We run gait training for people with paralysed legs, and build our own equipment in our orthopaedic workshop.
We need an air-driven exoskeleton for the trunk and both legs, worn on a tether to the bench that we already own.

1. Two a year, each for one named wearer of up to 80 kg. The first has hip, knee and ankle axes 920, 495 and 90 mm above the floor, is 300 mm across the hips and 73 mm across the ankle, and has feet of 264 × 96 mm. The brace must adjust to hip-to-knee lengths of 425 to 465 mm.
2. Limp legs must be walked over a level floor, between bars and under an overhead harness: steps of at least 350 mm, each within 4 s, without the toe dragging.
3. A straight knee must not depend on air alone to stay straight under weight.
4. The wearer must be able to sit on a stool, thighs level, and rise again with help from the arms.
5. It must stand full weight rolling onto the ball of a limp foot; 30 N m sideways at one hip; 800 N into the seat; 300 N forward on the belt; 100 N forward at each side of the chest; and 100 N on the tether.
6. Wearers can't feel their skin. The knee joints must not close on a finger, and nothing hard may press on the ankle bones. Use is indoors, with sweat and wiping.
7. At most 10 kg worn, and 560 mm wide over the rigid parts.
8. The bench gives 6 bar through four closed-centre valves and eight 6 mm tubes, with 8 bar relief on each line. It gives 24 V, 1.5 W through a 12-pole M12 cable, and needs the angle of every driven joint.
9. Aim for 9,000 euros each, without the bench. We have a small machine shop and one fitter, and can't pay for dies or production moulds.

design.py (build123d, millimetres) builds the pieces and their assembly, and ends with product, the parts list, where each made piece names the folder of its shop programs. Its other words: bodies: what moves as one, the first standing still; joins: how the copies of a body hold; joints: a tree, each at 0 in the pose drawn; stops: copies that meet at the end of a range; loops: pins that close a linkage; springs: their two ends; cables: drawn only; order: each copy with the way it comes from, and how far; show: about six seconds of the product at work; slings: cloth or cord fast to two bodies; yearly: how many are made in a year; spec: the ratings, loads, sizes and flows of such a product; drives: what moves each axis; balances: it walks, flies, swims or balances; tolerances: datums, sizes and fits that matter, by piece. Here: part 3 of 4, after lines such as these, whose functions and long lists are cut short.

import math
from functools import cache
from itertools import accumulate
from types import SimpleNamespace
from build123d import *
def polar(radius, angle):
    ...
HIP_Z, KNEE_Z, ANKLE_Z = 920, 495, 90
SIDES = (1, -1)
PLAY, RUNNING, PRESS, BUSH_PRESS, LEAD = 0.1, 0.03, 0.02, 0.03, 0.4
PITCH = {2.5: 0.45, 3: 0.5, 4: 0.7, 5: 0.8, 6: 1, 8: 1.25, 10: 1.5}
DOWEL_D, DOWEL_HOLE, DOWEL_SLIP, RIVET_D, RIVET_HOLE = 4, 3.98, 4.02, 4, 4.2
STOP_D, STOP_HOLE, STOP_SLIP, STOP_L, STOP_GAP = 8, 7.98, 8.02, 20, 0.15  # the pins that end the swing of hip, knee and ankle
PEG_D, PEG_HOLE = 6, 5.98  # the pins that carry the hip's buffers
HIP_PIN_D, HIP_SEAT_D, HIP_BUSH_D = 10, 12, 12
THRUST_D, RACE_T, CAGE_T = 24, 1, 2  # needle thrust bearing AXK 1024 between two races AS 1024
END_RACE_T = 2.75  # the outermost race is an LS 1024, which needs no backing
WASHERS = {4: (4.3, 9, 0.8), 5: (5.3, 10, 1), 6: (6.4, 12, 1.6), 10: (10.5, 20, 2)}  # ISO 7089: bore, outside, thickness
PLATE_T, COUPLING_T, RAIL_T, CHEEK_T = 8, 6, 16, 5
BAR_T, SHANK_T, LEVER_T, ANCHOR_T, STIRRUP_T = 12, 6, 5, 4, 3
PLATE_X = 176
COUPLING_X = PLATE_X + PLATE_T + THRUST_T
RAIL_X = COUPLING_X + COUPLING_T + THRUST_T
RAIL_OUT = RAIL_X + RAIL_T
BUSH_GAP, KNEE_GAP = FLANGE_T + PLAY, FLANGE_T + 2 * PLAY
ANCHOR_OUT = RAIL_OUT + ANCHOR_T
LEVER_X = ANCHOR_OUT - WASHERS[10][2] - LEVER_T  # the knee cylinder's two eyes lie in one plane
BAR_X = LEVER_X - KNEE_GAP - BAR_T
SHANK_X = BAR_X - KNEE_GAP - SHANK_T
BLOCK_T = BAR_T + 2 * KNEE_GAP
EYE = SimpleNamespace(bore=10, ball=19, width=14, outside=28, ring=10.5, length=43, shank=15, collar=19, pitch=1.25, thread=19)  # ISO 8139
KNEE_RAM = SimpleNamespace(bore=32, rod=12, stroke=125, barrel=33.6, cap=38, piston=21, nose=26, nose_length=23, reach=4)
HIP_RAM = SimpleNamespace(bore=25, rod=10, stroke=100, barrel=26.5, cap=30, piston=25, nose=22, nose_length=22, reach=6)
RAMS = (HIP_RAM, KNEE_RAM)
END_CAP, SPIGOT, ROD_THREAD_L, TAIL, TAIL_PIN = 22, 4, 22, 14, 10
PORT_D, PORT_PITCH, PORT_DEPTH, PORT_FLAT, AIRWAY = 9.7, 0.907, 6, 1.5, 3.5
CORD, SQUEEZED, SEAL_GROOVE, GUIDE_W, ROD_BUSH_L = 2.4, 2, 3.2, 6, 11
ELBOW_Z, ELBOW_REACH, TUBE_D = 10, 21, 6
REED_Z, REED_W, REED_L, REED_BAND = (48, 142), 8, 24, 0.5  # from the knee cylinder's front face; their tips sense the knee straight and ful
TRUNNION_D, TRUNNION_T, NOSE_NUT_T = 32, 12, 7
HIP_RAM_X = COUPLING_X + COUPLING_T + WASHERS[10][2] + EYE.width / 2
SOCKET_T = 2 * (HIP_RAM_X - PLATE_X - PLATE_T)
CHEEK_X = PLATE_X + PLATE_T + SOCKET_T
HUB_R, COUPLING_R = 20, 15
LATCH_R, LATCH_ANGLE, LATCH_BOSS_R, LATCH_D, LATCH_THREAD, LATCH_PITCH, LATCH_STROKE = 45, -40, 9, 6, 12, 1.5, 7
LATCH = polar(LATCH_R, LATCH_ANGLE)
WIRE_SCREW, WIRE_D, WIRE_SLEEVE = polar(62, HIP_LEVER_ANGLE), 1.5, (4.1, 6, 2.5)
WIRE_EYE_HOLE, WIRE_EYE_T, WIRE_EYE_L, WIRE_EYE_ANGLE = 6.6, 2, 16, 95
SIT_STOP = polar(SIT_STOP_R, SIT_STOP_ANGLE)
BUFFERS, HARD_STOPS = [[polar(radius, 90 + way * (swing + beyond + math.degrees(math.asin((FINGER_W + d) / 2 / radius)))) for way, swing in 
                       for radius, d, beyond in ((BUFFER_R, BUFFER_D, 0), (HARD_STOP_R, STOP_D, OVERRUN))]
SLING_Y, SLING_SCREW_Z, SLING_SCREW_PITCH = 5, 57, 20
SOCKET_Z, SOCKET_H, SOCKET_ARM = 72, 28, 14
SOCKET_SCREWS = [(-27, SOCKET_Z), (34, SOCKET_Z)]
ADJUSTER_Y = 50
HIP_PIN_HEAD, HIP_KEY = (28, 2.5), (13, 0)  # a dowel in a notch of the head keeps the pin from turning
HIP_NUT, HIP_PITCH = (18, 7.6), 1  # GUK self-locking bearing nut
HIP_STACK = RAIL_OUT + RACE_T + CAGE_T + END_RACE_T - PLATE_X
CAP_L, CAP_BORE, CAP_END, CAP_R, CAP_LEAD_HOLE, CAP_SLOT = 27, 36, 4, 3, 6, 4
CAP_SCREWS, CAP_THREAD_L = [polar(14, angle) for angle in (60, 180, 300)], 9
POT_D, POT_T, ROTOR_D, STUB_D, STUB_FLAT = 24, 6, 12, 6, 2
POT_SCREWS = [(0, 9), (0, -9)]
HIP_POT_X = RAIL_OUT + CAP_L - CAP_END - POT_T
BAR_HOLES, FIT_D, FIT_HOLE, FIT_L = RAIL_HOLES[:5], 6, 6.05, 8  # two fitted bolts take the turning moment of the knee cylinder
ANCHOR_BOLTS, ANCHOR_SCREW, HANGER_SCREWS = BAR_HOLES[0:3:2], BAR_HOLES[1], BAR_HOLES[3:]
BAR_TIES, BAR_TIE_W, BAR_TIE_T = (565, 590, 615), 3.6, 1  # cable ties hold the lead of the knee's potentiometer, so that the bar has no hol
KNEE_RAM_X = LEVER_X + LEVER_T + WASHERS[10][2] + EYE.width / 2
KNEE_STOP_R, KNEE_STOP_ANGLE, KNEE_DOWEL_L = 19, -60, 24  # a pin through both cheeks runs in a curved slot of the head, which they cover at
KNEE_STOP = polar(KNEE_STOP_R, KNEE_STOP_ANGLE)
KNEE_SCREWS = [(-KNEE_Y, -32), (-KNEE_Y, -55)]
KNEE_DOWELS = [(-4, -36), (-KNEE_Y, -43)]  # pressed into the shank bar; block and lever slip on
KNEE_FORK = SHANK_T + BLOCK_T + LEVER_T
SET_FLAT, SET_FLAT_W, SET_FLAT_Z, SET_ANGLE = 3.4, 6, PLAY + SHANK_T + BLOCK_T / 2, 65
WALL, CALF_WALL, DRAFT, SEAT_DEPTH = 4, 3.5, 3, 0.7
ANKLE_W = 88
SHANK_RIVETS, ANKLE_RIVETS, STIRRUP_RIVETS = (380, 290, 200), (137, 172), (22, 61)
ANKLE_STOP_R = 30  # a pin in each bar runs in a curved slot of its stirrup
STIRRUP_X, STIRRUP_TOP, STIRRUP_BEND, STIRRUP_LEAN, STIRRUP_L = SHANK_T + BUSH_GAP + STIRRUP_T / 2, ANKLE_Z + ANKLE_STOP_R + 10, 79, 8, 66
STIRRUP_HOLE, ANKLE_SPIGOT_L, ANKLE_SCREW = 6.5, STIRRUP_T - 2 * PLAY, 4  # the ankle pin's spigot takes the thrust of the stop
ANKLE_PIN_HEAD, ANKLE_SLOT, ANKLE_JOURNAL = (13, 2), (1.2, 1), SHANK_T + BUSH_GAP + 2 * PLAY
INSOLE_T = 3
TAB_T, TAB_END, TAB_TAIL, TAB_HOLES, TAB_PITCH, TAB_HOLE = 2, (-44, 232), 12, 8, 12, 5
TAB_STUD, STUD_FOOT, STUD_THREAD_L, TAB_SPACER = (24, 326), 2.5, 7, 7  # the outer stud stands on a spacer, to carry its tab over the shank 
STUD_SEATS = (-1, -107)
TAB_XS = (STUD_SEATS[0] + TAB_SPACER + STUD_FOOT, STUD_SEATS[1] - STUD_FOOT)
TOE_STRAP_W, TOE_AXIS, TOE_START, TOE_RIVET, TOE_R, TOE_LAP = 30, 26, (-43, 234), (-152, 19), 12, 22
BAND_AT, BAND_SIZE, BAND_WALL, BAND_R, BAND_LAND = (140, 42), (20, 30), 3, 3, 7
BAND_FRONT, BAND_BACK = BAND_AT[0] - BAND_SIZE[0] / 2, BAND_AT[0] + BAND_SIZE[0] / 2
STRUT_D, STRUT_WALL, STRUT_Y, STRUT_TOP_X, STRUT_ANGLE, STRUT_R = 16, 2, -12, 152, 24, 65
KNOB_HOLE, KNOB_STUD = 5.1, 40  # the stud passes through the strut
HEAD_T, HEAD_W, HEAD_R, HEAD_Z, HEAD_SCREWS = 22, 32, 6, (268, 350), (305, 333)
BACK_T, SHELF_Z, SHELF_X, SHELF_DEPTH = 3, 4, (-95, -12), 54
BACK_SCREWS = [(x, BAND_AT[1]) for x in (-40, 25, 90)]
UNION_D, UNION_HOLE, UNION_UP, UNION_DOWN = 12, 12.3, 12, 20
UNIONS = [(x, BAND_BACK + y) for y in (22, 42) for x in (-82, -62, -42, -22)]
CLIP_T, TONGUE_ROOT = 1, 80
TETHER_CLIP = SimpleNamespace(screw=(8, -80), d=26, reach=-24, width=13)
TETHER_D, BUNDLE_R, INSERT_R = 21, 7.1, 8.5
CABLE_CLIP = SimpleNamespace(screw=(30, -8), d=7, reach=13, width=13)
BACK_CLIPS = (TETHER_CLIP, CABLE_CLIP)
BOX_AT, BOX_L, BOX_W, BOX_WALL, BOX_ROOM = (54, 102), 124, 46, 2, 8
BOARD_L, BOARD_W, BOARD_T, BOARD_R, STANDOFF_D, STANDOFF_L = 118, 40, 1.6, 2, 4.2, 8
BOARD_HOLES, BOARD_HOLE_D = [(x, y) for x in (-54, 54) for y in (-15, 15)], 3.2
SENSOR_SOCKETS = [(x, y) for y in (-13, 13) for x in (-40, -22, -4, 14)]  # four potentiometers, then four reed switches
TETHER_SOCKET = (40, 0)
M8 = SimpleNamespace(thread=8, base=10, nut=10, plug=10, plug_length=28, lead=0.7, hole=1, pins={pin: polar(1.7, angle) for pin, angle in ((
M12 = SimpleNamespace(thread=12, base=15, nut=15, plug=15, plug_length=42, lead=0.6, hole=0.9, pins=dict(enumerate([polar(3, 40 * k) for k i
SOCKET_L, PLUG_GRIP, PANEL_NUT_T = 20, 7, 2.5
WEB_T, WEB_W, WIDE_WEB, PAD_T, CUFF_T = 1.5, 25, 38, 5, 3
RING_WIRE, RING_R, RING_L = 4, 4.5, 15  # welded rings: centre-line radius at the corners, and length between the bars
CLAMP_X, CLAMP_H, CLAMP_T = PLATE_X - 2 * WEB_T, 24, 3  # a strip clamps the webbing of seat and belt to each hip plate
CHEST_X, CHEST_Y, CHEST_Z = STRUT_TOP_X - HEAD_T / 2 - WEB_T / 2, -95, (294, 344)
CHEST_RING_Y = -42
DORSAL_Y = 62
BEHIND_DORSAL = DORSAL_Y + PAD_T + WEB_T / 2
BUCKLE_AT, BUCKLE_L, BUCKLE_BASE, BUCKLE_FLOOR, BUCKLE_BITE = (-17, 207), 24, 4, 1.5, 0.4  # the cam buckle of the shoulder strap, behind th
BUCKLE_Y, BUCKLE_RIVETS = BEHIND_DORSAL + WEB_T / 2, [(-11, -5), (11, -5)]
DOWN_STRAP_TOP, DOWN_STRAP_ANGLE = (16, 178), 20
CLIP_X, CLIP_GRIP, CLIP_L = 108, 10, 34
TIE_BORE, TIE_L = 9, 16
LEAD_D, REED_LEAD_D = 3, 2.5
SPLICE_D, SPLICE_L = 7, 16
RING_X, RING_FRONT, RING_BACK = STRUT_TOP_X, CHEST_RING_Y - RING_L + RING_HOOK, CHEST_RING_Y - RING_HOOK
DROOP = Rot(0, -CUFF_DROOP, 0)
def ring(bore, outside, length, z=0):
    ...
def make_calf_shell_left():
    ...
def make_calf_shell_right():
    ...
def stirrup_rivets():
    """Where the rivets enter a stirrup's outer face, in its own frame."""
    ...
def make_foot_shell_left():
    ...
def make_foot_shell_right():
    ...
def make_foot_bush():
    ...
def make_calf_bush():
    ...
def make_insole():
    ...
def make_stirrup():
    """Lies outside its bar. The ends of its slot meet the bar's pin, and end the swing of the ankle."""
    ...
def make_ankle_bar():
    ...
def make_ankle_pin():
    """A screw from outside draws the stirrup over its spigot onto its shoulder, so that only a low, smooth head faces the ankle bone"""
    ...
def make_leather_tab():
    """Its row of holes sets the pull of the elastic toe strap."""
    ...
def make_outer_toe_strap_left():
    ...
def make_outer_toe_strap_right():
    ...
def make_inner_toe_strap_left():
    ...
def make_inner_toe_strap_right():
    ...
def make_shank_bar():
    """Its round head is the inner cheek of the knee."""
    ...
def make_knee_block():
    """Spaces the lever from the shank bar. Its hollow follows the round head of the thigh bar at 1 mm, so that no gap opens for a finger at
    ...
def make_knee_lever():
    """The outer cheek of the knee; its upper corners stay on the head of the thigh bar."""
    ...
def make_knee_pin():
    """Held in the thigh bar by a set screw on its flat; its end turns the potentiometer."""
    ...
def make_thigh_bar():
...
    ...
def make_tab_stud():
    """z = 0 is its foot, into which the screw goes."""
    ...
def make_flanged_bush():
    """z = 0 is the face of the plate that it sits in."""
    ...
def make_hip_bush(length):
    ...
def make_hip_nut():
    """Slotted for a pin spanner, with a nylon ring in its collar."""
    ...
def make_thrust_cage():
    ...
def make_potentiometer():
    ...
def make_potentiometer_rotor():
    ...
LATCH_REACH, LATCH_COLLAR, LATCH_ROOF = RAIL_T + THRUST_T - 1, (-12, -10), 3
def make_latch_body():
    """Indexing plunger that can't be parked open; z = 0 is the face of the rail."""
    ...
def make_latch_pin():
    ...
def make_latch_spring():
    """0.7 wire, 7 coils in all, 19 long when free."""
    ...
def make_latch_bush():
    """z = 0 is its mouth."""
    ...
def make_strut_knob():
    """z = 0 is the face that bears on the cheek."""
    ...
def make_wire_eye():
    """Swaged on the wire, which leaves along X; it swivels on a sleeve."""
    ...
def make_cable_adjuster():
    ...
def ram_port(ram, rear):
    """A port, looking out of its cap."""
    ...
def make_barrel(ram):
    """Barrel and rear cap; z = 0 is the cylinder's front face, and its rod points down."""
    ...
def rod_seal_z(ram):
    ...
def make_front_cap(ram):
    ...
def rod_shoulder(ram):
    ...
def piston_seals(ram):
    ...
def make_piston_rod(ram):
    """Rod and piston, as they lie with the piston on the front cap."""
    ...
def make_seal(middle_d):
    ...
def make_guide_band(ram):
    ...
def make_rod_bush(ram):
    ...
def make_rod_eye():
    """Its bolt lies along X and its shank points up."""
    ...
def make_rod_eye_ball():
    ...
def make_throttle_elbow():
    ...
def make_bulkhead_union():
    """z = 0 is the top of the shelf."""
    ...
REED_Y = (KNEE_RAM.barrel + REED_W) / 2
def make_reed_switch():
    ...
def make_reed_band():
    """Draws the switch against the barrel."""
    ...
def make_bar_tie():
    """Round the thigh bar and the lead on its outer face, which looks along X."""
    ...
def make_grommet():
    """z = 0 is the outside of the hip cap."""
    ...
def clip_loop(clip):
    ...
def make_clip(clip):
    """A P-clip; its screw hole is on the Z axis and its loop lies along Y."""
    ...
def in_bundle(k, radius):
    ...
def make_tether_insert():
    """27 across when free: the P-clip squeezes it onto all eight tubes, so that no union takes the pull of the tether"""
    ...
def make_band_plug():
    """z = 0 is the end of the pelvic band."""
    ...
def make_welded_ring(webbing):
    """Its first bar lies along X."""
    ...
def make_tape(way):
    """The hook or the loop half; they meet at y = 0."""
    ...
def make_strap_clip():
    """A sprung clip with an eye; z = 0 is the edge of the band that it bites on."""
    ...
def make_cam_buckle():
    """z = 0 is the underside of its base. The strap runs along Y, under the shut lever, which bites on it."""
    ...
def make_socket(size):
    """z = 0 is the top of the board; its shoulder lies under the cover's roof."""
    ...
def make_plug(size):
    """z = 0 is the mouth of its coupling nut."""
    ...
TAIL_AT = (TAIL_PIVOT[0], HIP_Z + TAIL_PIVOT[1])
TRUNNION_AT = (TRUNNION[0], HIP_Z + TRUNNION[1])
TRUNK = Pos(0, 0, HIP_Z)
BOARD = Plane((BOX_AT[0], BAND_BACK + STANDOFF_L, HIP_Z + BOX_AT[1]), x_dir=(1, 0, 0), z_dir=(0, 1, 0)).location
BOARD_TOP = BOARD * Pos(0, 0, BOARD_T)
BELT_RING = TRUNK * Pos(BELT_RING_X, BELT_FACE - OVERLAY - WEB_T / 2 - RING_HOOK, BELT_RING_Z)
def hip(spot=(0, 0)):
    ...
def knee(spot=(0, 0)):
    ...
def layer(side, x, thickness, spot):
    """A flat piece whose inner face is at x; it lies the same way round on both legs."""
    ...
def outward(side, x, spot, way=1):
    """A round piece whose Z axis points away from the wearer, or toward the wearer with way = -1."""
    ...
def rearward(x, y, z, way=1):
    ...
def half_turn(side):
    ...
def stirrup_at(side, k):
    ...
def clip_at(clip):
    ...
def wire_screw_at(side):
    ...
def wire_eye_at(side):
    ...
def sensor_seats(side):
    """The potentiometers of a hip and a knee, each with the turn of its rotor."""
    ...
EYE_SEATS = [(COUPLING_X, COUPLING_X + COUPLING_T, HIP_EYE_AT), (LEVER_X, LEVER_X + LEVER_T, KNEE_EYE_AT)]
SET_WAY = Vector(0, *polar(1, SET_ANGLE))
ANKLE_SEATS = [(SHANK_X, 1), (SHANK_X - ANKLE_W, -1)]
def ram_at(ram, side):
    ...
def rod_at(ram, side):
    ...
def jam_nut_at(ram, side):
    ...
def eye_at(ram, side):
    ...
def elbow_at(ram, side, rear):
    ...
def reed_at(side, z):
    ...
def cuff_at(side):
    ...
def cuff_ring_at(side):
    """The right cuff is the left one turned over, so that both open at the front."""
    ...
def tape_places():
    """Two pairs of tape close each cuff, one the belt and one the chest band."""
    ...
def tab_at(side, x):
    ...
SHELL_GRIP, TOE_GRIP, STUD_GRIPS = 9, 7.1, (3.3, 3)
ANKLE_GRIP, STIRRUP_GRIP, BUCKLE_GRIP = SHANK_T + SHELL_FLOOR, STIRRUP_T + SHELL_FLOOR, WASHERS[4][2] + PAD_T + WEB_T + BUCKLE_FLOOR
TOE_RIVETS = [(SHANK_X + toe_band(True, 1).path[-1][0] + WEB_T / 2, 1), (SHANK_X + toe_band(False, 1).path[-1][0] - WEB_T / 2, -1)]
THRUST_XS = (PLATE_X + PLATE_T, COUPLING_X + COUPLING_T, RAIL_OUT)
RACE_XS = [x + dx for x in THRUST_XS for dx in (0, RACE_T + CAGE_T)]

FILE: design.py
HEAD_IN, HEAD_OUT, HEAD_COVER = CHEST_X - WEB_T / 2, STRUT_TOP_X + HEAD_T / 2, {1: WEB_T, -1: PAD_T}
HEAD_SPOTS = [(STRUT_Y, HIP_Z + z) for z in HEAD_SCREWS]

# ---------------------------------------------------------------- tubes and leads

LEG = {1: "left", -1: "right"}
CREAM = "#efe3cf plastic"
UP, DOWN = (0, 0, 1), (0, 0, -1)


def laid(points):
    """Points (body, place) or (body, place, heading), each with its heading; where none is given it runs from neighbour to neighbour."""
    places = [Vector(point[1]) for point in points]
    ways = [Vector(point[2]) if len(point) > 2 else (places[min(k + 1, len(places) - 1)] - places[k]).normalized() + (places[k] - places[max(k - 1, 0)]).normalized() if 0 < k < len(places) - 1 else
            places[min(k + 1, len(places) - 1)] - places[max(k - 1, 0)] for k, point in enumerate(points)]
    return [(point[0], place, way.normalized()) for point, place, way in zip(points, places, ways)]


def cable(d, finish, points):
    return {"d": d, "finish": finish, "through": [[body, [round(v, 2) for v in place], [round(v, 3) for v in way]] for body, place, way in laid(points)]}


def mouth(body, place, point, way):
    """The end of a tube or lead, from a point and a heading in the frame of the part that takes it."""
    at = (place * Pos(point)).position
    return body, at, (place * Pos(Vector(point) + Vector(way))).position - at


def by(body, side, *points):
    return [(body, (side * x, y, z)) for x, y, z in points]


def through(body, place, clip, way):
    """The way through the loop of a clip."""
    return [(body, (place * Pos(clip_loop(clip))).position + Vector(way) * clip.width * share, way) for share in (-0.7, 0.7)]


def up_the_bar(side):
    """The way of the knee potentiometer's lead under the ties of the thigh bar."""
    return [(f"{LEG[side]} thigh", (side * (BAR_X + BAR_T + LEAD_D / 2), 0, z), UP) for z in (BAR_TIES[0] - BAR_TIE_W, BAR_TIES[-1] + BAR_TIE_W)]


def splice_at(side):
    """The sleeve on that lead, where the potentiometer's own tails end."""
    return Plane((side * 248, 48, 642), z_dir=(side * 0.5, 0.85, 0.1))


def from_elbow(ram, side, rear):
    return mouth(f"{LEG[side]} {'knee' if ram is KNEE_RAM else 'hip'} cylinder", elbow_at(ram, side, rear), (ELBOW_REACH - 1, 0, ELBOW_Z), (1, 0, 0))


def to_union(side, k):
    x, y = UNIONS[[2, 3, 6, 7][k] if side > 0 else [1, 0, 5, 4][k]]
    top = HIP_Z + SHELF_Z + BACK_T / 2 + UNION_UP
    return [("trunk", (x + side * 30, y + 3, top + 44 - 16 * (k % 2))), ("trunk", (x, y, top - 1), DOWN)]


def to_plug(side, k):
    _, end, _ = mouth("trunk", BOARD_TOP, (*SENSOR_SOCKETS[k], SOCKET_L - PLUG_GRIP + M8.plug_length), UP)
    return [("trunk", end + Vector(side * 24, 26, 0)), ("trunk", end, (0, -1, 0))]


KNEE_LOOPS = [[(283, 213, 708), (317, 254, 755), (346, 288, 831), (347, 292, 910), (292, 230, 984)], [(282, 200, 824), (321, 256, 850), (334, 272, 912), (305, 240, 957)]]
LOOP_TIES = [(0, 1, 2, 4), (0, 1, 2)]


def knee_loop(side, rear):
    """The wide loop that lets the thigh swing, from a knee port toward the back of the pelvis."""
    return laid([from_elbow(KNEE_RAM, side, rear), *by(f"{LEG[side]} knee cylinder", side, *KNEE_LOOPS[rear][:-1]), *by("trunk", side, KNEE_LOOPS[rear][-1], (225, 184 - 8 * rear, 987 - 8 * rear))])


def beside(side, point, distance):
    body, place, way = point
    return body, place + way.cross(Vector(side * 0.64, 0.77, 0)).cross(way).cross(way).normalized() * distance * side, way


def tie_places(side):
    points = [beside(side, knee_loop(side, rear)[k + 1], REED_LEAD_D / 2) for rear in (0, 1) for k in LOOP_TIES[rear]]
    return [Plane(place, z_dir=way).location for _, place, way in points]


def leg_lines(side):
    name, first, rise, back = LEG[side], *((0, 0, 0) if side > 0 else (1, 55, 6))
    lines = [
        cable(TUBE_D, CREAM, [from_elbow(HIP_RAM, side, False), *by("trunk", side, (160, 160 + 2 * back, 1008 + rise / 4), (105, 170, 985 + rise / 2)), *to_union(side, 0)]),
        cable(TUBE_D, "black plastic", [from_elbow(HIP_RAM, side, True), *by("trunk", side, (238, 138, 1060), (240, 158, 985), (216, 165, 915), (160, 168 + back, 925)), *to_union(side, 1)]),
        cable(LEAD_D, "red plastic", [mouth(f"{name} thigh", outward(side, RAIL_OUT, hip()), (POT_D / 2, 0, CAP_LEAD_Z), (1, 0, 0)), (f"{name} thigh", (side * (RAIL_OUT + CAP_LEAD_Z), HUB_R + 4, HIP_Z), (0, 1, 0)), *by("trunk", side, (236, 52, 975), (215, 28, 1040)),
                                      *([("trunk", (165, 60, 1075)), ("trunk", (130, 170, 1075))] if side > 0 else [("trunk", at) for at in ((-120, 50, 1070), (-40, 52, 1108), (50, 54, 1114), (110, 80, 1085), (105, 180, 1078))]), *to_plug(1, 3 - first)]),
        cable(LEAD_D, CREAM, [mouth(f"{name} shank", outward(side, LEVER_X + LEVER_T, knee()), (*polar(POT_D / 2, 60 * side), POT_T / 2), (*polar(1, 60 * side), 0)),
                             *by(f"{name} thigh", side, (221, 19, 530)), *up_the_bar(side), *by(f"{name} thigh", side, (222, 16, 636)), *[mouth(f"{name} thigh", splice_at(side).location, (0, 0, way * SPLICE_L / 2), UP) for way in (-1, 1)],
                             *by(f"{name} thigh", side, (282, 190, 662), (312, 248, 700), (345, 290, 775), (362, 306, 875)),
                                        *by("trunk", side, (315, 262, 975), (200, 225, 1020)), *to_plug(side, 1 - first)]),
        cable(WIRE_D, "steel", [("trunk", (side * HIP_RAM_X, ADJUSTER_Y, HIP_Z + SOCKET_Z), DOWN), ("trunk", (side * HIP_RAM_X, ADJUSTER_Y, HIP_Z + SOCKET_Z - SOCKET_ARM / 2 - 2), DOWN),
                             mouth(f"{name} wire eye", wire_eye_at(side), (WIRE_EYE_L - 1, 0, WIRE_EYE_T + PLAY), (-1, 0, 0))]),
    ]
    for rear in (0, 1):
        loop = knee_loop(side, rear)
        reed = mouth(f"{name} knee cylinder", reed_at(side, REED_Z[rear]), (0, REED_Y, REED_L * (0.5 - rear)), (0, 0, 1 - 2 * rear))
        slack = by(f"{name} knee cylinder", side, (258, 158, 752 + 8 * rear))
        lines.append(cable(TUBE_D, CREAM, [*loop, *by("trunk", side, (135, 190 - 8 * rear, 986 + 0.7 * rise + 8 * rear)), *to_union(side, 3 - rear)]))
        lines.append(cable(REED_LEAD_D, CREAM, [reed, *slack, *[beside(side, point, (TUBE_D + REED_LEAD_D) / 2) for point in loop[1:-1]], *by("trunk", side, (190, 205 + 6 * rear, 1000)), *to_plug(side, 6 - 2 * first + rear)]))
    return lines


CLIP_AT = (clip_at(TETHER_CLIP) * Pos(clip_loop(TETHER_CLIP))).position
TETHER = laid([("trunk", CLIP_AT, DOWN), *by("trunk", 1, (3, 150, 683)), *by("left thigh", 1, (45, 140, 518)), *by("left shank", 1, (106, 125, 371), (180, 118, 270)), *by("trunk", 1, (300, 92, 118), (430, 52, 30), (535, -8, 12), (590, -40, 12))])
TETHER_TIES = (4, 6)
INSERT = Plane(CLIP_AT, x_dir=(1, 0, 0), z_dir=DOWN)


def tether_lines():
    lines = []
    for k, (x, y) in enumerate(UNIONS):
        gripped = [("trunk", INSERT.from_local_coords(in_bundle(k, INSERT_R) + Vector(0, 0, z)), DOWN) for z in (-10, 10)]
        bundle = [(body, Plane(place, x_dir=way.cross(Vector(0, 1, 0)), z_dir=way).from_local_coords(in_bundle(k, BUNDLE_R)), way) for body, place, way in TETHER[1:]]
        lines.append(cable(TUBE_D, CREAM, [("trunk", (x, y, HIP_Z + SHELF_Z + BACK_T / 2 - UNION_DOWN + 1), DOWN), *gripped, *bundle]))
    plug = mouth("trunk", BOARD_TOP, (*TETHER_SOCKET, SOCKET_L - PLUG_GRIP + M12.plug_length), UP)
    lines.append(cable(CABLE_CLIP.d, "black rubber", [plug, *by("trunk", 1, (94, 232, 992), (62, 180, 966)), *through("trunk", clip_at(CABLE_CLIP), CABLE_CLIP, DOWN), *by("trunk", 1, (30, 178, 830), (-17, 200, 690), (-51, 210, 536), (-76, 220, 377), (-67, 240, 130), (-10, 252, 28)), ("trunk", (80, 272, 4), (1, 0.35, 0)), ("trunk", (450, 405, 4), (1, 0.35, 0))]))
    left, right = [by("trunk", side, (HIP_RAM_X, ADJUSTER_Y, HIP_Z + SOCKET_Z + SOCKET_ARM / 2 + 11), (168, 76, z - 4), (105, 126, z)) for side, z in zip(SIDES, (1060, 1042))]
    lines.append(cable(5, "black plastic", [(*left[0], UP), *left[1:], ("trunk", (0, 140, 1052)), *right[:0:-1], (*right[0], DOWN)]))
    # A cord from the clip holds the slack harness up
    lines.append(cable(4, "#16303a fabric", by("trunk", 1, (CLIP_X, CHEST_Y, HIP_Z + CHEST_Z[0] - CLIP_L + 4.5), (14, -20, 1152), (-80, BEHIND_DORSAL - 2, 1144))))
    return lines


if __name__ == "__main__":
    assembly = Compound(children=[
        # Trunk frame
        TRUNK * make_pelvic_band(),  # Pelvic band-1
        *[layer(s, PLATE_X, PLATE_T, hip()) * make_hip_plate() for s in SIDES],  # Hip plate
        *[TRUNK * Pos(0, BAND_AT[0], 0) * half_turn(s) * Pos(0, -BAND_AT[0], 0) * Plane.YZ.offset(PLATE_X + PLATE_T).location * make_band_plug() for s in SIDES],  # Band plug
        *[layer(s, PLATE_X + PLATE_T, SOCKET_T, hip()) * Pos(0, SOCKET_Z, SOCKET_T / 2) * Rot(90 - 90 * s, 0, 0) * Pos(0, -SOCKET_Z, -SOCKET_T / 2) * make_strut_socket() for s in SIDES],  # Strut socket
        *[layer(s, CHEEK_X, CHEEK_T, hip()) * make_hip_cheek() for s in SIDES],  # Hip cheek
        *[outward(s, CHEEK_X + CHEEK_T, hip(spot)) * make_button_screw(6, 50) for s in SIDES for spot in SOCKET_SCREWS],  # Cheek screw, thread lock
        *[Pos(0, STRUT_Y, HIP_Z) * half_turn(s) * make_chest_strut() for s in SIDES],  # Chest strut
        *[outward(s, CHEEK_X + CHEEK_T, hip((STRUT_Y, SOCKET_Z))) * make_strut_knob() for s in SIDES],  # Strut knob
        *[Pos(s * STRUT_TOP_X, STRUT_Y, HIP_Z) * make_strut_head() for s in SIDES],  # Strut head
        *[outward(1, HEAD_IN - WASHERS[4][2], spot, -1) * make_button_screw(4, 30) for spot in HEAD_SPOTS],  # Loop screw
        *[outward(-1, HEAD_IN - WASHERS[4][2], spot, -1) * make_button_screw(4, 35) for spot in HEAD_SPOTS],  # Flap screw
        *[outward(s, x, spot, way) * make_washer(4) for s in SIDES for x, way in ((HEAD_IN, -1), (HEAD_OUT + HEAD_COVER[s], 1)) for spot in HEAD_SPOTS],  # Chest washer
        *[outward(1, HEAD_OUT + HEAD_COVER[1] + WASHERS[4][2], spot) * make_dome_nut() for spot in HEAD_SPOTS],  # Loop nut, thread lock
        *[outward(-1, HEAD_OUT + HEAD_COVER[-1] + WASHERS[4][2], spot) * make_lock_nut(4) for spot in HEAD_SPOTS],  # Flap nut
        *[Pos(s * HIP_RAM_X, ADJUSTER_Y, HIP_Z + SOCKET_Z + SOCKET_ARM / 2) * make_cable_adjuster() for s in SIDES],  # Cable adjuster
        # Hips
        *[outward(s, PLATE_X, hip()) * make_hip_pin() for s in SIDES],  # Hip pin
        *[outward(s, PLATE_X - HIP_PIN_HEAD[1], hip(HIP_KEY)) * make_dowel(DOWEL_D, 10) for s in SIDES],  # Hip key

        *[outward(s, PLATE_X + PLAY, hip(spot)) * make_dowel(STOP_D, STOP_L) for s in SIDES for spot in HARD_STOPS],  # Hip stop pin
        *[outward(s, PLATE_X + PLAY, hip(spot)) * make_dowel(PEG_D, STOP_L) for s in SIDES for spot in BUFFERS],  # Buffer pin
        *[outward(s, PLATE_X + PLATE_T + 1, hip(spot)) * make_hip_buffer() for s in SIDES for spot in BUFFERS],  # Hip buffer
        *[outward(s, x, hip()) * ring(HIP_PIN_D + PLAY, THRUST_D, RACE_T) for s in SIDES for x in RACE_XS[:-1]],  # Thrust race
        *[outward(s, RACE_XS[-1], hip()) * ring(HIP_PIN_D + PLAY, THRUST_D, END_RACE_T) for s in SIDES],  # End race
        *[outward(s, x + RACE_T, hip()) * make_thrust_cage() for s in SIDES for x in THRUST_XS],  # Thrust needle cage
        *[layer(s, COUPLING_X, COUPLING_T, hip()) * make_coupling_plate() for s in SIDES],  # Coupling plate
        *[outward(s, COUPLING_X, hip()) * make_hip_bush(COUPLING_T) for s in SIDES],  # Coupling bush
        *[outward(s, COUPLING_X + COUPLING_T, hip(LATCH)) * make_latch_bush() for s in SIDES],  # Latch bush
        *[wire_eye_at(s) * make_wire_eye() for s in SIDES],  # Wire eye
        *[wire_screw_at(s) * ring(*WIRE_SLEEVE) for s in SIDES],  # Wire sleeve
        *[wire_screw_at(s) * Pos(0, 0, WIRE_SLEEVE[2]) * make_button_screw(4, 8) for s in SIDES],  # Wire screw, thread lock
        layer(1, RAIL_X, RAIL_T, hip()) * make_thigh_rail_left(),  # Thigh rail left-1
        layer(-1, RAIL_X, RAIL_T, hip()) * make_thigh_rail_right(),  # Thigh rail right-1
        *[outward(s, RAIL_X + 0.5, hip()) * make_hip_bush(RAIL_T - 1) for s in SIDES],  # Rail bush
        *[outward(s, COUPLING_X, hip(SIT_STOP)) * make_dowel(STOP_D, STOP_L) for s in SIDES],  # Sitting stop pin
        *[outward(s, RAIL_OUT, hip(LATCH)) * make_latch_body() for s in SIDES],  # Latch body
        *[outward(s, RAIL_OUT, hip(LATCH)) * make_latch_pin() for s in SIDES],  # Latch pin
        *[outward(s, RAIL_OUT + LATCH_COLLAR[1], hip(LATCH)) * make_latch_spring() for s in SIDES],  # Latch spring
        *[outward(s, PLATE_X + HIP_STACK, hip()) * make_hip_nut() for s in SIDES],  # Hip nut
        *[outward(s, RAIL_OUT, hip()) * make_hip_cap() for s in SIDES],  # Hip cap
        *[outward(s, RAIL_OUT + CAP_L, hip(spot)) * make_button_screw(3, 35) for s in SIDES for spot in CAP_SCREWS],  # Cap screw
        *[rearward(s * (RAIL_OUT + CAP_LEAD_Z), HUB_R, 0) * make_grommet() for s in SIDES],  # Grommet
        *[seat * make_potentiometer() for s in SIDES for seat, _ in sensor_seats(s)],  # Potentiometer
        *[seat * Rot(0, 0, turn) * make_potentiometer_rotor() for s in SIDES for seat, turn in sensor_seats(s)],  # Potentiometer rotor
        *[outward(s, x, joint(spot), way) * make_cap_screw(2.5, 10) for s in SIDES for x, joint, way in ((HIP_POT_X, hip, -1), (LEVER_X + LEVER_T + POT_T, knee, 1)) for spot in POT_SCREWS],  # Potentiometer screw
        # Hip drives
        *[ram_at(HIP_RAM, s) * Pos(0, 0, -TRUNNION_T / 2) * make_trunnion() for s in SIDES],  # Trunnion
        *[outward(s, x, TRUNNION_AT, way) * make_flanged_bush() for s in SIDES for x, way in ((PLATE_X + PLATE_T, -1), (CHEEK_X, 1))],  # Trunnion bush
        *[ram_at(HIP_RAM, s) * Pos(0, 0, -TRUNNION_T - NOSE_NUT_T) * nut(HIP_RAM.nose, 27, NOSE_NUT_T) for s in SIDES],  # Nose nut
        *[ram_at(HIP_RAM, s) * make_barrel(HIP_RAM) for s in SIDES],  # Hip cylinder barrel
        *[ram_at(HIP_RAM, s) * make_front_cap(HIP_RAM) for s in SIDES],  # Hip cylinder front cap
        *[ram_at(HIP_RAM, s) * make_rod_bush(HIP_RAM) for s in SIDES],  # Hip rod bush
        *[ram_at(HIP_RAM, s) * Pos(0, 0, rod_seal_z(HIP_RAM)) * make_seal(HIP_RAM.rod + SQUEEZED) for s in SIDES],  # Hip rod seal
        *[rod_at(HIP_RAM, s) * make_piston_rod(HIP_RAM) for s in SIDES],  # Hip piston rod
        *[rod_at(HIP_RAM, s) * Pos(0, 0, z) * make_seal(HIP_RAM.bore - SQUEEZED) for s in SIDES for z in piston_seals(HIP_RAM)],  # Hip piston seal
        *[rod_at(HIP_RAM, s) * make_guide_band(HIP_RAM) for s in SIDES],  # Hip guide band
        # Thighs
        *[layer(s, BAR_X, BAR_T, knee()) * make_thigh_bar() for s in SIDES],  # Thigh bar
        *[layer(s, RAIL_OUT, ANCHOR_T, hip()) * make_cylinder_anchor() for s in SIDES],  # Cylinder anchor
        *[outward(s, ANCHOR_OUT, hip(spot)) * make_washer(6) for s in SIDES for spot in ANCHOR_BOLTS],  # Anchor washer
        *[outward(s, ANCHOR_OUT + WASHERS[6][2] - FIT_L, hip(spot)) * make_shoulder_screw(FIT_D, FIT_L) for s in SIDES for spot in ANCHOR_BOLTS],  # Anchor bolt, thread lock
        *[outward(s, ANCHOR_OUT, hip(ANCHOR_SCREW)) * make_button_screw(5, 16) for s in SIDES],  # Anchor screw, thread lock
        *[cuff_at(s) * make_cuff_hanger() for s in SIDES],  # Cuff hanger
        *[cuff_ring_at(s) * make_thigh_cuff() for s in SIDES],  # Thigh cuff
        *[cuff_at(s) * DROOP * place * make_rivet(WEB_T + CUFF_T) for s in SIDES for place in cuff_rivets()],  # Cuff rivet
        *[outward(s, RAIL_OUT + WEB_T, hip(spot)) * make_washer(5) for s in SIDES for spot in HANGER_SCREWS],  # Hanger washer
        *[outward(s, RAIL_OUT + WEB_T + WASHERS[5][2], hip(spot)) * make_button_screw(5, 16) for s in SIDES for spot in HANGER_SCREWS],  # Hanger screw, thread lock
        *[half_turn(s) * Pos(BAR_X + BAR_T / 2, 0, z) * make_bar_tie() for s in SIDES for z in BAR_TIES],  # Bar tie
        *[splice_at(s).location * ring(LEAD_D, SPLICE_D, SPLICE_L, -SPLICE_L / 2) for s in SIDES],  # Lead splice
        # Knee drives
        *[outward(s, ANCHOR_OUT, TAIL_AT) * make_shoulder_screw(TAIL_PIN, 16) for s in SIDES],  # Tail bolt
        *[outward(s, ANCHOR_OUT + EYE.width, TAIL_AT) * make_washer(10) for s in SIDES],  # Tail washer
        *[Pos(s * KNEE_RAM_X, *TAIL_AT) * make_rod_eye_ball() for s in SIDES],  # Tail ball
        *[outward(s, RAIL_OUT, TAIL_AT, -1) * make_lock_nut(8) for s in SIDES],  # Tail nut
        *[ram_at(KNEE_RAM, s) * make_barrel(KNEE_RAM) for s in SIDES],  # Knee cylinder barrel
        *[ram_at(KNEE_RAM, s) * make_front_cap(KNEE_RAM) for s in SIDES],  # Knee cylinder front cap
        *[ram_at(KNEE_RAM, s) * make_rod_bush(KNEE_RAM) for s in SIDES],  # Knee rod bush
        *[ram_at(KNEE_RAM, s) * Pos(0, 0, rod_seal_z(KNEE_RAM)) * make_seal(KNEE_RAM.rod + SQUEEZED) for s in SIDES],  # Knee rod seal
        *[rod_at(KNEE_RAM, s) * make_piston_rod(KNEE_RAM) for s in SIDES],  # Knee piston rod
        *[rod_at(KNEE_RAM, s) * Pos(0, 0, z) * make_seal(KNEE_RAM.bore - SQUEEZED) for s in SIDES for z in piston_seals(KNEE_RAM)],  # Knee piston seal
        *[rod_at(KNEE_RAM, s) * make_guide_band(KNEE_RAM) for s in SIDES],  # Knee guide band
        *[reed_at(s, z) * make_reed_switch() for s in SIDES for z in REED_Z],  # Reed switch
        *[reed_at(s, z) * make_reed_band() for s in SIDES for z in REED_Z],  # Reed band
        # Rod eyes and elbows of all four cylinders
        *[jam_nut_at(ram, s) * make_thin_nut(10) for s in SIDES for ram in RAMS],  # Jam nut
        *[eye_at(ram, s) * make_rod_eye() for s in SIDES for ram in RAMS],  # Rod eye
        *[eye_at(ram, s) * make_rod_eye_ball() for s in SIDES for ram in RAMS],  # Rod eye ball
        *[outward(s, outer, spot) * make_washer(10) for s in SIDES for _, outer, spot in EYE_SEATS],  # Eye washer
        *[outward(s, outer + WASHERS[10][2] + EYE.width, spot) * make_button_screw(10, 35) for s in SIDES for _, outer, spot in EYE_SEATS],  # Eye bolt
        *[outward(s, inner, spot, -1) * make_lock_nut(10) for s in SIDES for inner, _, spot in EYE_SEATS],  # Eye nut
        *[elbow_at(ram, s, rear) * make_throttle_elbow() for s in SIDES for ram in RAMS for rear in (False, True)],  # Throttle elbow
        # Knees
        *[layer(s, SHANK_X, SHANK_T, knee()) * make_shank_bar() for s in SIDES],  # Shank bar
        *[layer(s, SHANK_X + SHANK_T, BLOCK_T, knee()) * make_knee_block() for s in SIDES],  # Knee block
        *[layer(s, LEVER_X, LEVER_T, knee()) * make_knee_lever() for s in SIDES],  # Knee lever
        *[outward(s, x, knee(), way) * make_flanged_bush() for s in SIDES for x, way in ((SHANK_X + SHANK_T, -1), (LEVER_X, 1))],  # Knee bush
        *[outward(s, SHANK_X + (KNEE_FORK - KNEE_DOWEL_L) / 2, knee(spot)) * make_dowel(DOWEL_D, KNEE_DOWEL_L) for s in SIDES for spot in KNEE_DOWELS],  # Knee dowel
        *[outward(s, SHANK_X + (KNEE_FORK - KNEE_DOWEL_L) / 2, knee(KNEE_STOP)) * make_dowel(STOP_D, KNEE_DOWEL_L) for s in SIDES],  # Knee stop pin
        *[outward(s, SHANK_X, knee(spot), -1) * make_button_screw(4, 25) for s in SIDES for spot in KNEE_SCREWS],  # Knee screw, thread lock
        *[outward(s, SHANK_X - PLAY, knee()) * Rot(0, 0, s * SET_ANGLE) * make_knee_pin() for s in SIDES],  # Knee pin
        *[Plane((s * (BAR_X + BAR_T / 2), *knee(polar(SET_FLAT + 10, SET_ANGLE))), z_dir=SET_WAY).location * make_set_screw(4, 10) for s in SIDES],  # Knee set screw, thread lock
        # Shanks and feet
        Pos(SHANK_X, 0, 0) * make_calf_shell_left(),  # Calf shell left-1
        Pos(-SHANK_X, 0, 0) * make_calf_shell_right(),  # Calf shell right-1
        *[layer(s, SHANK_X - ANKLE_W - SHANK_T, SHANK_T, (0, ANKLE_Z)) * make_ankle_bar() for s in SIDES],  # Ankle bar
        *[outward(s, SHANK_X + SHANK_T, (0, z)) * make_rivet(SHELL_GRIP) for s in SIDES for z in SHANK_RIVETS],  # Shell rivet
        *[outward(s, SHANK_X - ANKLE_W, (0, z)) * make_calf_bush() for s in SIDES for z in ANKLE_RIVETS],  # Calf bush
        *[outward(s, SHANK_X - ANKLE_W - SHANK_T, (0, z), -1) * make_rivet(ANKLE_GRIP) for s in SIDES for z in ANKLE_RIVETS],  # Ankle rivet
        *[outward(s, x + way * SHANK_T, (0, ANKLE_Z), -way) * make_flanged_bush() for s in SIDES for x, way in ANKLE_SEATS],  # Ankle bush
        *[outward(s, x + way * (SHANK_T + BUSH_GAP - ANKLE_JOURNAL), (0, ANKLE_Z), -way) * make_ankle_pin() for s in SIDES for x, way in ANKLE_SEATS],  # Ankle pin
        *[outward(s, x + way * (STIRRUP_X + STIRRUP_T / 2), (0, ANKLE_Z), way) * make_washer(ANKLE_SCREW) for s in SIDES for x, way in ANKLE_SEATS],  # Ankle washer
        *[outward(s, x + way * (STIRRUP_X + STIRRUP_T / 2 + WASHERS[ANKLE_SCREW][2]), (0, ANKLE_Z), way) * make_button_screw(ANKLE_SCREW, 10) for s in SIDES for x, way in ANKLE_SEATS],  # Ankle screw, thread lock
        *[outward(s, x + way * PLAY, (0, ANKLE_Z + ANKLE_STOP_R), way) * make_dowel(STOP_D, 10) for s in SIDES for x, way in ANKLE_SEATS],  # Ankle stop pin
        *[stirrup_at(s, k) * make_stirrup() for s in SIDES for k in (0, 1)],  # Stirrup
        *[stirrup_at(s, k) * place * Pos(0, 0, -STIRRUP_T) * Rot(180, 0, 0) * make_foot_bush() for s in SIDES for k in (0, 1) for place in stirrup_rivets()],  # Foot bush
        *[stirrup_at(s, k) * place * make_rivet(STIRRUP_GRIP) for s in SIDES for k in (0, 1) for place in stirrup_rivets()],  # Stirrup rivet
        Pos(SHANK_X, 0, 0) * make_foot_shell_left(),  # Foot shell left-1
        Pos(-SHANK_X, 0, 0) * make_foot_shell_right(),  # Foot shell right-1
        *[Pos(s * SHANK_X, 0, WALL + INSOLE_T * (s < 0)) * Rot(0, 90 - 90 * s, 0) * make_insole() for s in SIDES],  # Insole
        *[tab_at(s, x) * make_leather_tab() for s in SIDES for x in (TAB_XS[0], TAB_XS[1] - TAB_T)],  # Leather tab
        *[outward(s, SHANK_X + STUD_SEATS[0], TAB_STUD) * ring(3.2, 10, TAB_SPACER) for s in SIDES],  # Tab spacer
        *[outward(s, SHANK_X + x - way * STUD_FOOT, TAB_STUD, way) * make_tab_stud() for s in SIDES for x, way in zip(TAB_XS, (1, -1))],  # Tab stud
        *[outward(s, SHANK_X + STUD_SEATS[0] - STUD_GRIPS[0], TAB_STUD, -1) * make_button_screw(3, 16) for s in SIDES],  # Outer stud screw, thread lock
        *[outward(s, SHANK_X + STUD_SEATS[1] + STUD_GRIPS[1], TAB_STUD) * make_button_screw(3, 8) for s in SIDES],  # Inner stud screw, thread lock
        Pos(SHANK_X, 0, 0) * make_outer_toe_strap_left(),  # Outer toe strap left-1
        Pos(SHANK_X, 0, 0) * make_inner_toe_strap_left(),  # Inner toe strap left-1
        Pos(-SHANK_X, 0, 0) * make_outer_toe_strap_right(),  # Outer toe strap right-1
        Pos(-SHANK_X, 0, 0) * make_inner_toe_strap_right(),  # Inner toe strap right-1
        *[outward(s, x, TOE_RIVET, way) * make_washer(4) for s in SIDES for x, way in TOE_RIVETS],  # Toe washer
        *[outward(s, x + way * WASHERS[4][2], TOE_RIVET, way) * make_rivet(TOE_GRIP) for s in SIDES for x, way in TOE_RIVETS],  # Toe rivet
        # Air unions and sensor box
        TRUNK * make_back_plate(),  # Back plate-1
        *[TRUNK * place.location * make_countersunk_screw(4, 30) for place in band_holes()],  # Back screw
        *[rearward(x, BAND_BACK + BACK_T, z) * make_lock_nut(4) for x, z in BACK_SCREWS],  # Back nut
        *[TRUNK * Pos(*spot, SHELF_Z + BACK_T / 2) * make_bulkhead_union() for spot in UNIONS],  # Bulkhead union
        *[TRUNK * Pos(*spot, SHELF_Z - BACK_T / 2 - 4) * nut(UNION_D, 14, 4) for spot in UNIONS],  # Union nut
        clip_at(TETHER_CLIP) * make_clip(TETHER_CLIP),  # Tether clip-1
        INSERT.location * make_tether_insert(),  # Tether insert-1
        clip_at(CABLE_CLIP) * make_clip(CABLE_CLIP),  # Cable clip-1
        *[clip_at(clip) * Pos(0, 0, -BACK_T) * Rot(180, 0, 0) * make_button_screw(5, 12) for clip in BACK_CLIPS],  # Clip screw
        *[clip_at(clip) * Pos(0, 0, 2 * CLIP_T) * make_lock_nut(5) for clip in BACK_CLIPS],  # Clip nut
        *[rearward(x, BAND_BACK, z) * ring(3, STANDOFF_D, STANDOFF_L) for x, z in STANDOFFS],  # Standoff
        BOARD * make_sensor_board(),  # Sensor board-1
        BOARD_TOP * make_sensor_cover(),  # Sensor cover-1
        *[BOARD_TOP * Pos(*spot, BOX_ROOM + BOX_WALL) * make_button_screw(3, 16) for spot in BOARD_HOLES],  # Cover screw
        *[BOARD_TOP * Pos(*spot) * make_socket(M8) for spot in SENSOR_SOCKETS],  # Sensor socket
        *[BOARD_TOP * Pos(*spot, BOX_ROOM + BOX_WALL) * nut(M8.thread, M8.nut, PANEL_NUT_T) for spot in SENSOR_SOCKETS],  # Sensor socket nut
        *[BOARD_TOP * Pos(*spot, SOCKET_L - PLUG_GRIP) * make_plug(M8) for spot in SENSOR_SOCKETS],  # Sensor plug
        BOARD_TOP * Pos(*TETHER_SOCKET) * make_socket(M12),  # Tether socket-1
        BOARD_TOP * Pos(*TETHER_SOCKET, BOX_ROOM + BOX_WALL) * nut(M12.thread, M12.nut, PANEL_NUT_T),  # Tether socket nut-1
        BOARD_TOP * Pos(*TETHER_SOCKET, SOCKET_L - PLUG_GRIP) * make_plug(M12),  # Tether plug-1
        *[place * ring(TIE_BORE, TIE_BORE + 1.6, TIE_L, -TIE_L / 2) for s in SIDES for place in tie_places(s)],  # Tube tie
        *[Plane(TETHER[k][1], z_dir=TETHER[k][2]).location * ring(TETHER_D, TETHER_D + 2, 19, -9.5) for k in TETHER_TIES],  # Tether tie
        # Harness
        TRUNK * make_back_pad(),  # Back pad-1
        TRUNK * make_seat_sling(),  # Seat sling-1
        *[outward(s, CLAMP_X, hip((SLING_Y, SLING_SCREW_Z)), -1) * make_sling_clamp() for s in SIDES],  # Sling clamp
        *[TRUNK * hole.location * Pos(0, 0, 2 * WEB_T + CLAMP_T) * make_washer(5) for hole in sling_holes()],  # Sling washer
        *[TRUNK * hole.location * Pos(0, 0, 2 * WEB_T + CLAMP_T + WASHERS[5][2]) * make_button_screw(5, 14) for hole in sling_holes()],  # Sling screw, thread lock
        TRUNK * make_seat_webbing(),  # Seat webbing-1
        TRUNK * make_belt_pad(),  # Belt pad-1
        TRUNK * make_belt_webbing(),  # Belt webbing-1
        TRUNK * make_belt_strap(),  # Belt strap-1
        *[place * make_tape(-1) for place in tape_places()],  # Hook tape
        *[place * make_tape(1) for place in tape_places()],  # Loop tape
        *[BELT_RING * Pos(0, 0, -RING_L * k) * Rot(0, 180 * k, 0) * make_belt_tab() for k in (0, 1)],  # Belt tab
        BELT_RING * Rot(-90, 0, 0) * make_welded_ring(WEB_W),  # Belt ring-1
        TRUNK * make_chest_band(),  # Chest band-1
        TRUNK * Pos(RING_X, 0, 0) * make_ring_loop(),  # Ring loop-1
        outward(1, RING_X, (CHEST_RING_Y, HIP_Z + sum(CHEST_Z) / 2)) * Rot(0, 0, 90) * make_welded_ring(CHEST_Z[1] - CHEST_Z[0]),  # Chest ring-1
        TRUNK * Pos(CLIP_X, CHEST_Y, CHEST_Z[0]) * make_strap_clip(),  # Strap clip-1
        layer(-1, HEAD_OUT, PAD_T, hip()) * make_chest_flap(),  # Chest flap-1
        rearward(0, DORSAL_Y + PAD_T, 0, -1) * make_dorsal_pad(),  # Dorsal pad-1
        TRUNK * make_shoulder_strap(),  # Shoulder strap-1
        rearward(BUCKLE_AT[0], BUCKLE_Y, BUCKLE_AT[1]) * make_cam_buckle(),  # Cam buckle-1
        *[TRUNK * place.location * Pos(0, 0, BUCKLE_FLOOR - BUCKLE_GRIP) * make_washer(4) for place in buckle_rivets()],  # Buckle washer
        *[TRUNK * place.location * Pos(0, 0, BUCKLE_FLOOR) * make_rivet(BUCKLE_GRIP) for place in buckle_rivets()],  # Buckle rivet
        TRUNK * make_back_strap(),  # Back strap-1
        *[TRUNK * Pos(s * DOWN_STRAP_TOP[0], 0, DOWN_STRAP_TOP[1]) * Rot(0, -s * DOWN_STRAP_ANGLE, 0) * make_down_strap() for s in SIDES],  # Down strap
    ])


# ---------------------------------------------------------------- the product

ALUMINIUM, STRONG_ALUMINIUM, STAINLESS = "aluminium 6061-T6", "aluminium 7075-T6", "stainless steel 304"
BRIGHT, DARK, BLACK, BLUE, WHITE, BEIGE = "aluminium", "#3c3c46 anodised", "#141418 anodised", "#1c4fa8 fabric", "#fbf7fc plastic", "#ecd5bc fabric"
MADE = {
    ("PP", WHITE): ["Calf shell left", "Calf shell right", "Foot shell left", "Foot shell right"],
    (ALUMINIUM, BRIGHT): ["Thigh rail left", "Thigh rail right", "Hip cap", "Foot bush", "Calf bush"],
    (ALUMINIUM, BLACK): ["Hip plate", "Strut socket", "Hip cheek", "Knee block", "Pelvic band", "Back plate", "Sling clamp"],
    (ALUMINIUM, "#55555f anodised"): ["Chest strut"],
    (STRONG_ALUMINIUM, DARK): ["Shank bar", "Ankle bar", "Stirrup", "Trunnion"],
    (STRONG_ALUMINIUM, "#2a2226 anodised"): ["Knee lever", "Cylinder anchor", "Coupling plate"],
    (STRONG_ALUMINIUM, "#85858f anodised"): ["Thigh bar"],
    ("alloy steel 42CrMo4", "blackened steel"): ["Hip pin", "Knee pin", "Ankle pin"],
    ("acetal (POM)", "black plastic"): ["Strut head"],
    ("PA12", "black plastic"): ["Sensor cover"],
    ("FR4", "green"): ["Sensor board"],
    ("rubber NBR", "black rubber"): ["Hip buffer"],
    ("foam", "#e6cdb8 foam"): ["Insole"],
    ("leather", "#b9663c leather"): ["Leather tab"],
    ("fabric", BEIGE): ["Outer toe strap left", "Outer toe strap right", "Inner toe strap left", "Inner toe strap right"],
    ("fabric", BLUE): ["Back pad", "Seat sling", "Belt pad"],
    ("fabric", "#10131a fabric"): ["Thigh cuff", "Cuff hanger", "Seat webbing", "Belt webbing", "Belt strap", "Belt tab", "Chest band", "Ring loop", "Chest flap", "Dorsal pad", "Shoulder strap", "Back strap", "Down strap"],
}
STANDARD = {
    "ISO10642 M4x30": ["Back screw"], "ISO7380 M6x50": ["Cheek screw, thread lock"], "ISO7380 M4x30": ["Loop screw"], "ISO7380 M4x35": ["Flap screw"], "ISO7380 M4x8": ["Wire screw, thread lock"],
    "ISO7380 M3x35": ["Cap screw"], "ISO7380 M3x16": ["Cover screw", "Outer stud screw, thread lock"], "ISO7380 M3x8": ["Inner stud screw, thread lock"], "ISO4762 M2.5x10": ["Potentiometer screw"],
    "ISO7380 M4x10": ["Ankle screw, thread lock"], "ISO7380 M10x35": ["Eye bolt"], "ISO7380 M5x14": ["Sling screw, thread lock"],
    "ISO7380 M5x16": ["Anchor screw, thread lock", "Hanger screw, thread lock"], "ISO7380 M4x25": ["Knee screw, thread lock"], "ISO7380 M5x12": ["Clip screw"], "ISO4026 M4x10": ["Knee set screw, thread lock"],
    "ISO7089 M4": ["Chest washer", "Toe washer", "Ankle washer", "Buckle washer"], "ISO7089 M5": ["Hanger washer", "Sling washer"], "ISO7089 M6": ["Anchor washer"], "ISO7089 M10": ["Eye washer", "Tail washer"],
    "ISO10511 M4": ["Flap nut", "Back nut"], "ISO7040 M5": ["Clip nut"], "ISO7040 M8": ["Tail nut"], "ISO7040 M10": ["Eye nut"],
    "DIN1587 M4": ["Loop nut, thread lock"], "ISO4035 M10x1.25": ["Jam nut"],
    "ISO2338 8x20": ["Hip stop pin", "Sitting stop pin"], "ISO2338 6x20": ["Buffer pin"], "ISO2338 8x10": ["Ankle stop pin"], "ISO2338 8x24": ["Knee stop pin"], "ISO2338 4x24": ["Knee dowel"], "ISO2338 4x10": ["Hip key"], "STANDOFF M3x8": ["Standoff"],
    f"RIVET 4x{SHELL_GRIP}": ["Shell rivet"], f"RIVET 4x{ANKLE_GRIP}": ["Ankle rivet"], f"RIVET 4x{STIRRUP_GRIP}": ["Stirrup rivet"], f"RIVET 4x{TOE_GRIP}": ["Toe rivet"],
    f"RIVET 4x{WEB_T + CUFF_T}": ["Cuff rivet"], f"RIVET 4x{BUCKLE_GRIP:g}": ["Buckle rivet"],
}


def thread(male, d, pitch, start, end):
    return {"male": male, "d": d, "pitch": pitch, "from": list(start), "to": list(end)}


def axial(male, d, pitch, start, end):
    return thread(male, d, pitch, (0, 0, start), (0, 0, end))


def bought(name, material, finish, grams, *threads):
    return {"bought": name, "material": material, "finish": finish, "grams": grams, **({"threads": list(threads)} if threads else {})}


def cylinder(joint, ram, cap_finish, grams):
    """The parts of one bought cylinder."""
    name = f"double-acting pneumatic cylinder, {ram.bore} mm bore, {ram.stroke} mm stroke, magnetic piston, 10 bar" + ", spherical bearing in its tail" * (ram is KNEE_RAM)
    port = lambda rear: thread(False, PORT_D, PORT_PITCH, ram_port(ram, rear).position, (ram_port(ram, rear) * Pos(0, 0, -PORT_DEPTH)).position)
    shoulder = rod_shoulder(ram) - ram.stroke
    return {
        f"{joint} cylinder barrel": bought(name, STAINLESS, "stainless steel", grams[0], port(True)),
        f"{joint} cylinder front cap": bought(name, ALUMINIUM, cap_finish, grams[1], port(False), *([axial(True, ram.nose, 1.5, 0, -ram.nose_length)] if ram is HIP_RAM else [])),
        f"{joint} piston rod": bought(name, STAINLESS, "chrome", grams[2], axial(True, EYE.bore, EYE.pitch, shoulder, shoulder - ROD_THREAD_L)),
        f"{joint} rod bush": bought(name, "sintered bronze", "bronze", 4),
        f"{joint} rod seal": bought(name, "rubber NBR", "black rubber", 0.3),
        f"{joint} piston seal": bought(name, "rubber NBR", "black rubber", 0.5),
        f"{joint} guide band": bought(name, "acetal (POM)", "tan plastic", 1),
        **({"Tail ball": bought(name, "bearing steel 100Cr6", "chrome", 16)} if ram is KNEE_RAM else {}),
    }


THRUST, POT, PLUNGER = "needle thrust bearing AXK 1024 with races AS 1024 or LS 1024", "hollow-shaft potentiometer 5 kOhm, 24 mm, 6 mm shaft with flat", "spring-loaded indexing plunger M12x1.5, 6 mm pin, without rest position"
REED, ROD_EYE = "cylinder reed switch 24 V with band clamp", f"rod eye M{EYE.bore}x{EYE.pitch} female, ISO 8139"
BOUGHT = {
    **cylinder("Knee", KNEE_RAM, BLACK, (205, 80, 190)),
    **cylinder("Hip", HIP_RAM, BRIGHT, (133, 50, 135)),
    "Rod eye": bought(ROD_EYE, "steel C45", "zinc steel", 62, axial(False, EYE.bore, EYE.pitch, EYE.length, EYE.length - EYE.thread)),
    "Rod eye ball": bought(ROD_EYE, "bearing steel 100Cr6", "chrome", 16),

    # The bushes are steel-backed, with a lining of sintered bronze and PTFE
    **{name: bought("flanged plain bearing bush 8 x 10 x 5.5, ISO 3547", "sintered bronze", "bronze", 2) for name in ("Knee bush", "Ankle bush", "Trunnion bush")},
    "Coupling bush": bought("plain bearing bush 10 x 12 x 6, ISO 3547", "sintered bronze", "bronze", 1.5),
    "Rail bush": bought("plain bearing bush 10 x 12 x 15, ISO 3547", "sintered bronze", "bronze", 4),
    "Thrust race": bought(THRUST, "bearing steel 100Cr6", "steel", 3),
    "Thrust needle cage": bought(THRUST, "bearing steel 100Cr6", "steel", 3),
    "End race": bought(THRUST, "bearing steel 100Cr6", "steel", 8),
    "Hip nut": bought("self-locking bearing nut GUK M10x1", "steel C45", "zinc steel", 7, axial(False, HIP_PIN_D, HIP_PITCH, 0, HIP_NUT[1])),
    "Potentiometer": bought(POT, "PBT-GF30", "black plastic", 6),
    "Potentiometer rotor": bought(POT, "PBT-GF30", "light grey plastic", 1),
    "Latch body": bought(PLUNGER, STAINLESS, "stainless steel", 17, axial(True, LATCH_THREAD, LATCH_PITCH, 0, -LATCH_REACH)),
    "Latch pin": bought(PLUNGER, "stainless steel 420", "stainless steel", 22),
    "Latch spring": bought(PLUNGER, "stainless spring steel 301", "stainless steel", 0.4),
    "Latch bush": bought("hardened steel bush DIN 179, 6 x 10 x 10", "bearing steel 100Cr6", "steel", 4),
    "Strut knob": bought("thumb knob 28 mm with M5 x 40 stud", "PA6", "white plastic", 12, axial(True, 5, PITCH[5], 0, -KNOB_STUD)),
    "Wire eye": bought("swaged eye terminal for 1.5 mm wire rope", STAINLESS, "stainless steel", 2),
    "Wire sleeve": bought("spacer sleeve 4.1 x 6 x 2.5", STAINLESS, "stainless steel", 0.3),
    "Cable adjuster": bought("Bowden cable adjuster M6", "brass C360", "nickel", 5, axial(True, 6, PITCH[6], 0, -14)),
    "Nose nut": bought("cylinder mounting nut M22x1.5", "free-cutting steel 11SMnPb30", "zinc steel", 14, axial(False, HIP_RAM.nose, 1.5, 0, NOSE_NUT_T)),
    "Tail bolt": bought("shoulder screw ISO 7379 10 x 16, M8", "alloy steel 42CrMo4", "steel", 25, axial(True, 8, PITCH[8], 0, -SHOULDER[TAIL_PIN][1])),
    "Anchor bolt, thread lock": bought("shoulder screw ISO 7379 6 x 8, M5", "alloy steel 42CrMo4", "steel", 5, axial(True, 5, PITCH[5], 0, -SHOULDER[FIT_D][1])),
    "Reed switch": bought(REED, "PA6", "black plastic", 5),
    "Reed band": {**bought(REED, STAINLESS, "stainless steel", 4), "flexible": True},
    "Throttle elbow": bought("push-in elbow with exhaust throttle, G1/8, 6 mm tube", "brass C360", "nickel", 19, axial(True, PORT_D, PORT_PITCH, 0, -5.5)),
    "Bulkhead union": bought("push-in bulkhead union, 6 mm tube, M12x1", "brass C360", "nickel", 12, axial(True, UNION_D, 1, 0, 3 - UNION_DOWN)),
    "Union nut": bought("bulkhead nut M12x1", "brass C360", "nickel", 2, axial(False, UNION_D, 1, 0, 4)),
    "Grommet": bought("split rubber grommet for a 3 mm lead", "rubber NBR", "black rubber", 0.3),
    "Strap clip": bought("sprung strap clip with eye", "steel DC01", "nickel", 5),
    "Tether clip": bought("P-clip 26 mm", STAINLESS, "stainless steel", 12),
    "Tether insert": bought("multi-hole gland insert, 8 x 6 mm, slit", "rubber NBR", "black rubber", 5),
    "Band plug": bought("ribbed end plug for 30 x 20 x 3 tube", "LDPE", "black plastic", 2),
    "Belt ring": bought("welded rectangular ring for 25 mm webbing, 4 mm hard-drawn wire", STAINLESS, "stainless steel", 9),
    "Chest ring": bought("welded rectangular ring for 50 mm webbing, 4 mm hard-drawn wire", STAINLESS, "stainless steel", 14),
    **{name: bought("sew-on hook-and-loop tape, 38 mm wide, 80 long", "fabric", "#10131a fabric", 1) for name in ("Hook tape", "Loop tape")},
    "Tab stud": bought("screw-back button stud M3, 6.6 mm head", "brass C360", "nickel", 2.5, axial(False, 3, PITCH[3], 0, STUD_THREAD_L)),
    "Cable clip": bought("P-clip 7 mm", "PA6", "black plastic", 1),
    "Bar tie": {**bought("cable tie 3.6 mm", "PA6", "white plastic", 0.3), "flexible": True},
    "Lead splice": bought("heat-shrink sleeve over a soldered splice, 16 long", "LDPE", "#c0281e plastic", 0.4),
    "Cam buckle": bought("cam buckle for 38 mm webbing, with a base for two rivets", "acetal (POM)", "black plastic", 10),
    "Tab spacer": bought("nylon spacer 3.2 x 10 x 7", "PA6", "white plastic", 0.6),
    "Sensor socket": bought("M8 circular connector socket, 3 pins, keyed, rear panel mounting with board pins", "brass C360", "nickel", 3, axial(True, M8.thread, 1, BOX_ROOM, SOCKET_L)),
    "Sensor socket nut": bought("panel nut M8x1", "brass C360", "nickel", 0.8, axial(False, M8.thread, 1, 0, PANEL_NUT_T)),
    "Sensor plug": bought("M8 circular connector plug, 3 pins, keyed", "TPU", "black plastic", 4, axial(False, M8.thread, 1, 0, PLUG_GRIP)),
    "Tether socket": bought("M12 circular connector socket, 12 pins, keyed, rear panel mounting with board pins", "brass C360", "nickel", 9, axial(True, M12.thread, 1, BOX_ROOM, SOCKET_L)),
    "Tether socket nut": bought("panel nut M12x1", "brass C360", "nickel", 1.7, axial(False, M12.thread, 1, 0, PANEL_NUT_T)),
    "Tether plug": bought("M12 circular connector plug, 12 pins, keyed", "TPU", "black plastic", 14, axial(False, M12.thread, 1, 0, PLUG_GRIP)),
    "Tube tie": bought("black cable tape, 16 mm, wound", "PVC", "black plastic", 0.5),
    "Tether tie": bought("black cable tape, 19 mm, wound", "PVC", "black plastic", 1.5),
}


def leg_copies(side):
    """A function that names the copies of a piece on one leg: all of them, or those picked."""

    def names(piece, count=1, *picked):
        return [f"{piece}-{k + 1 + count * (side < 0)}" for k in picked or range(count)]

    return names


def ram_parts(side, joint):
    of = leg_copies(side)
    fixed = of(f"{joint} cylinder barrel") + of(f"{joint} cylinder front cap") + of(f"{joint} rod bush") + of(f"{joint} rod seal")
    return fixed, of(f"{joint} piston rod") + of(f"{joint} piston seal", 2) + of(f"{joint} guide band")


def own(side, piece):
    return f"{piece} {LEG[side]}-1"
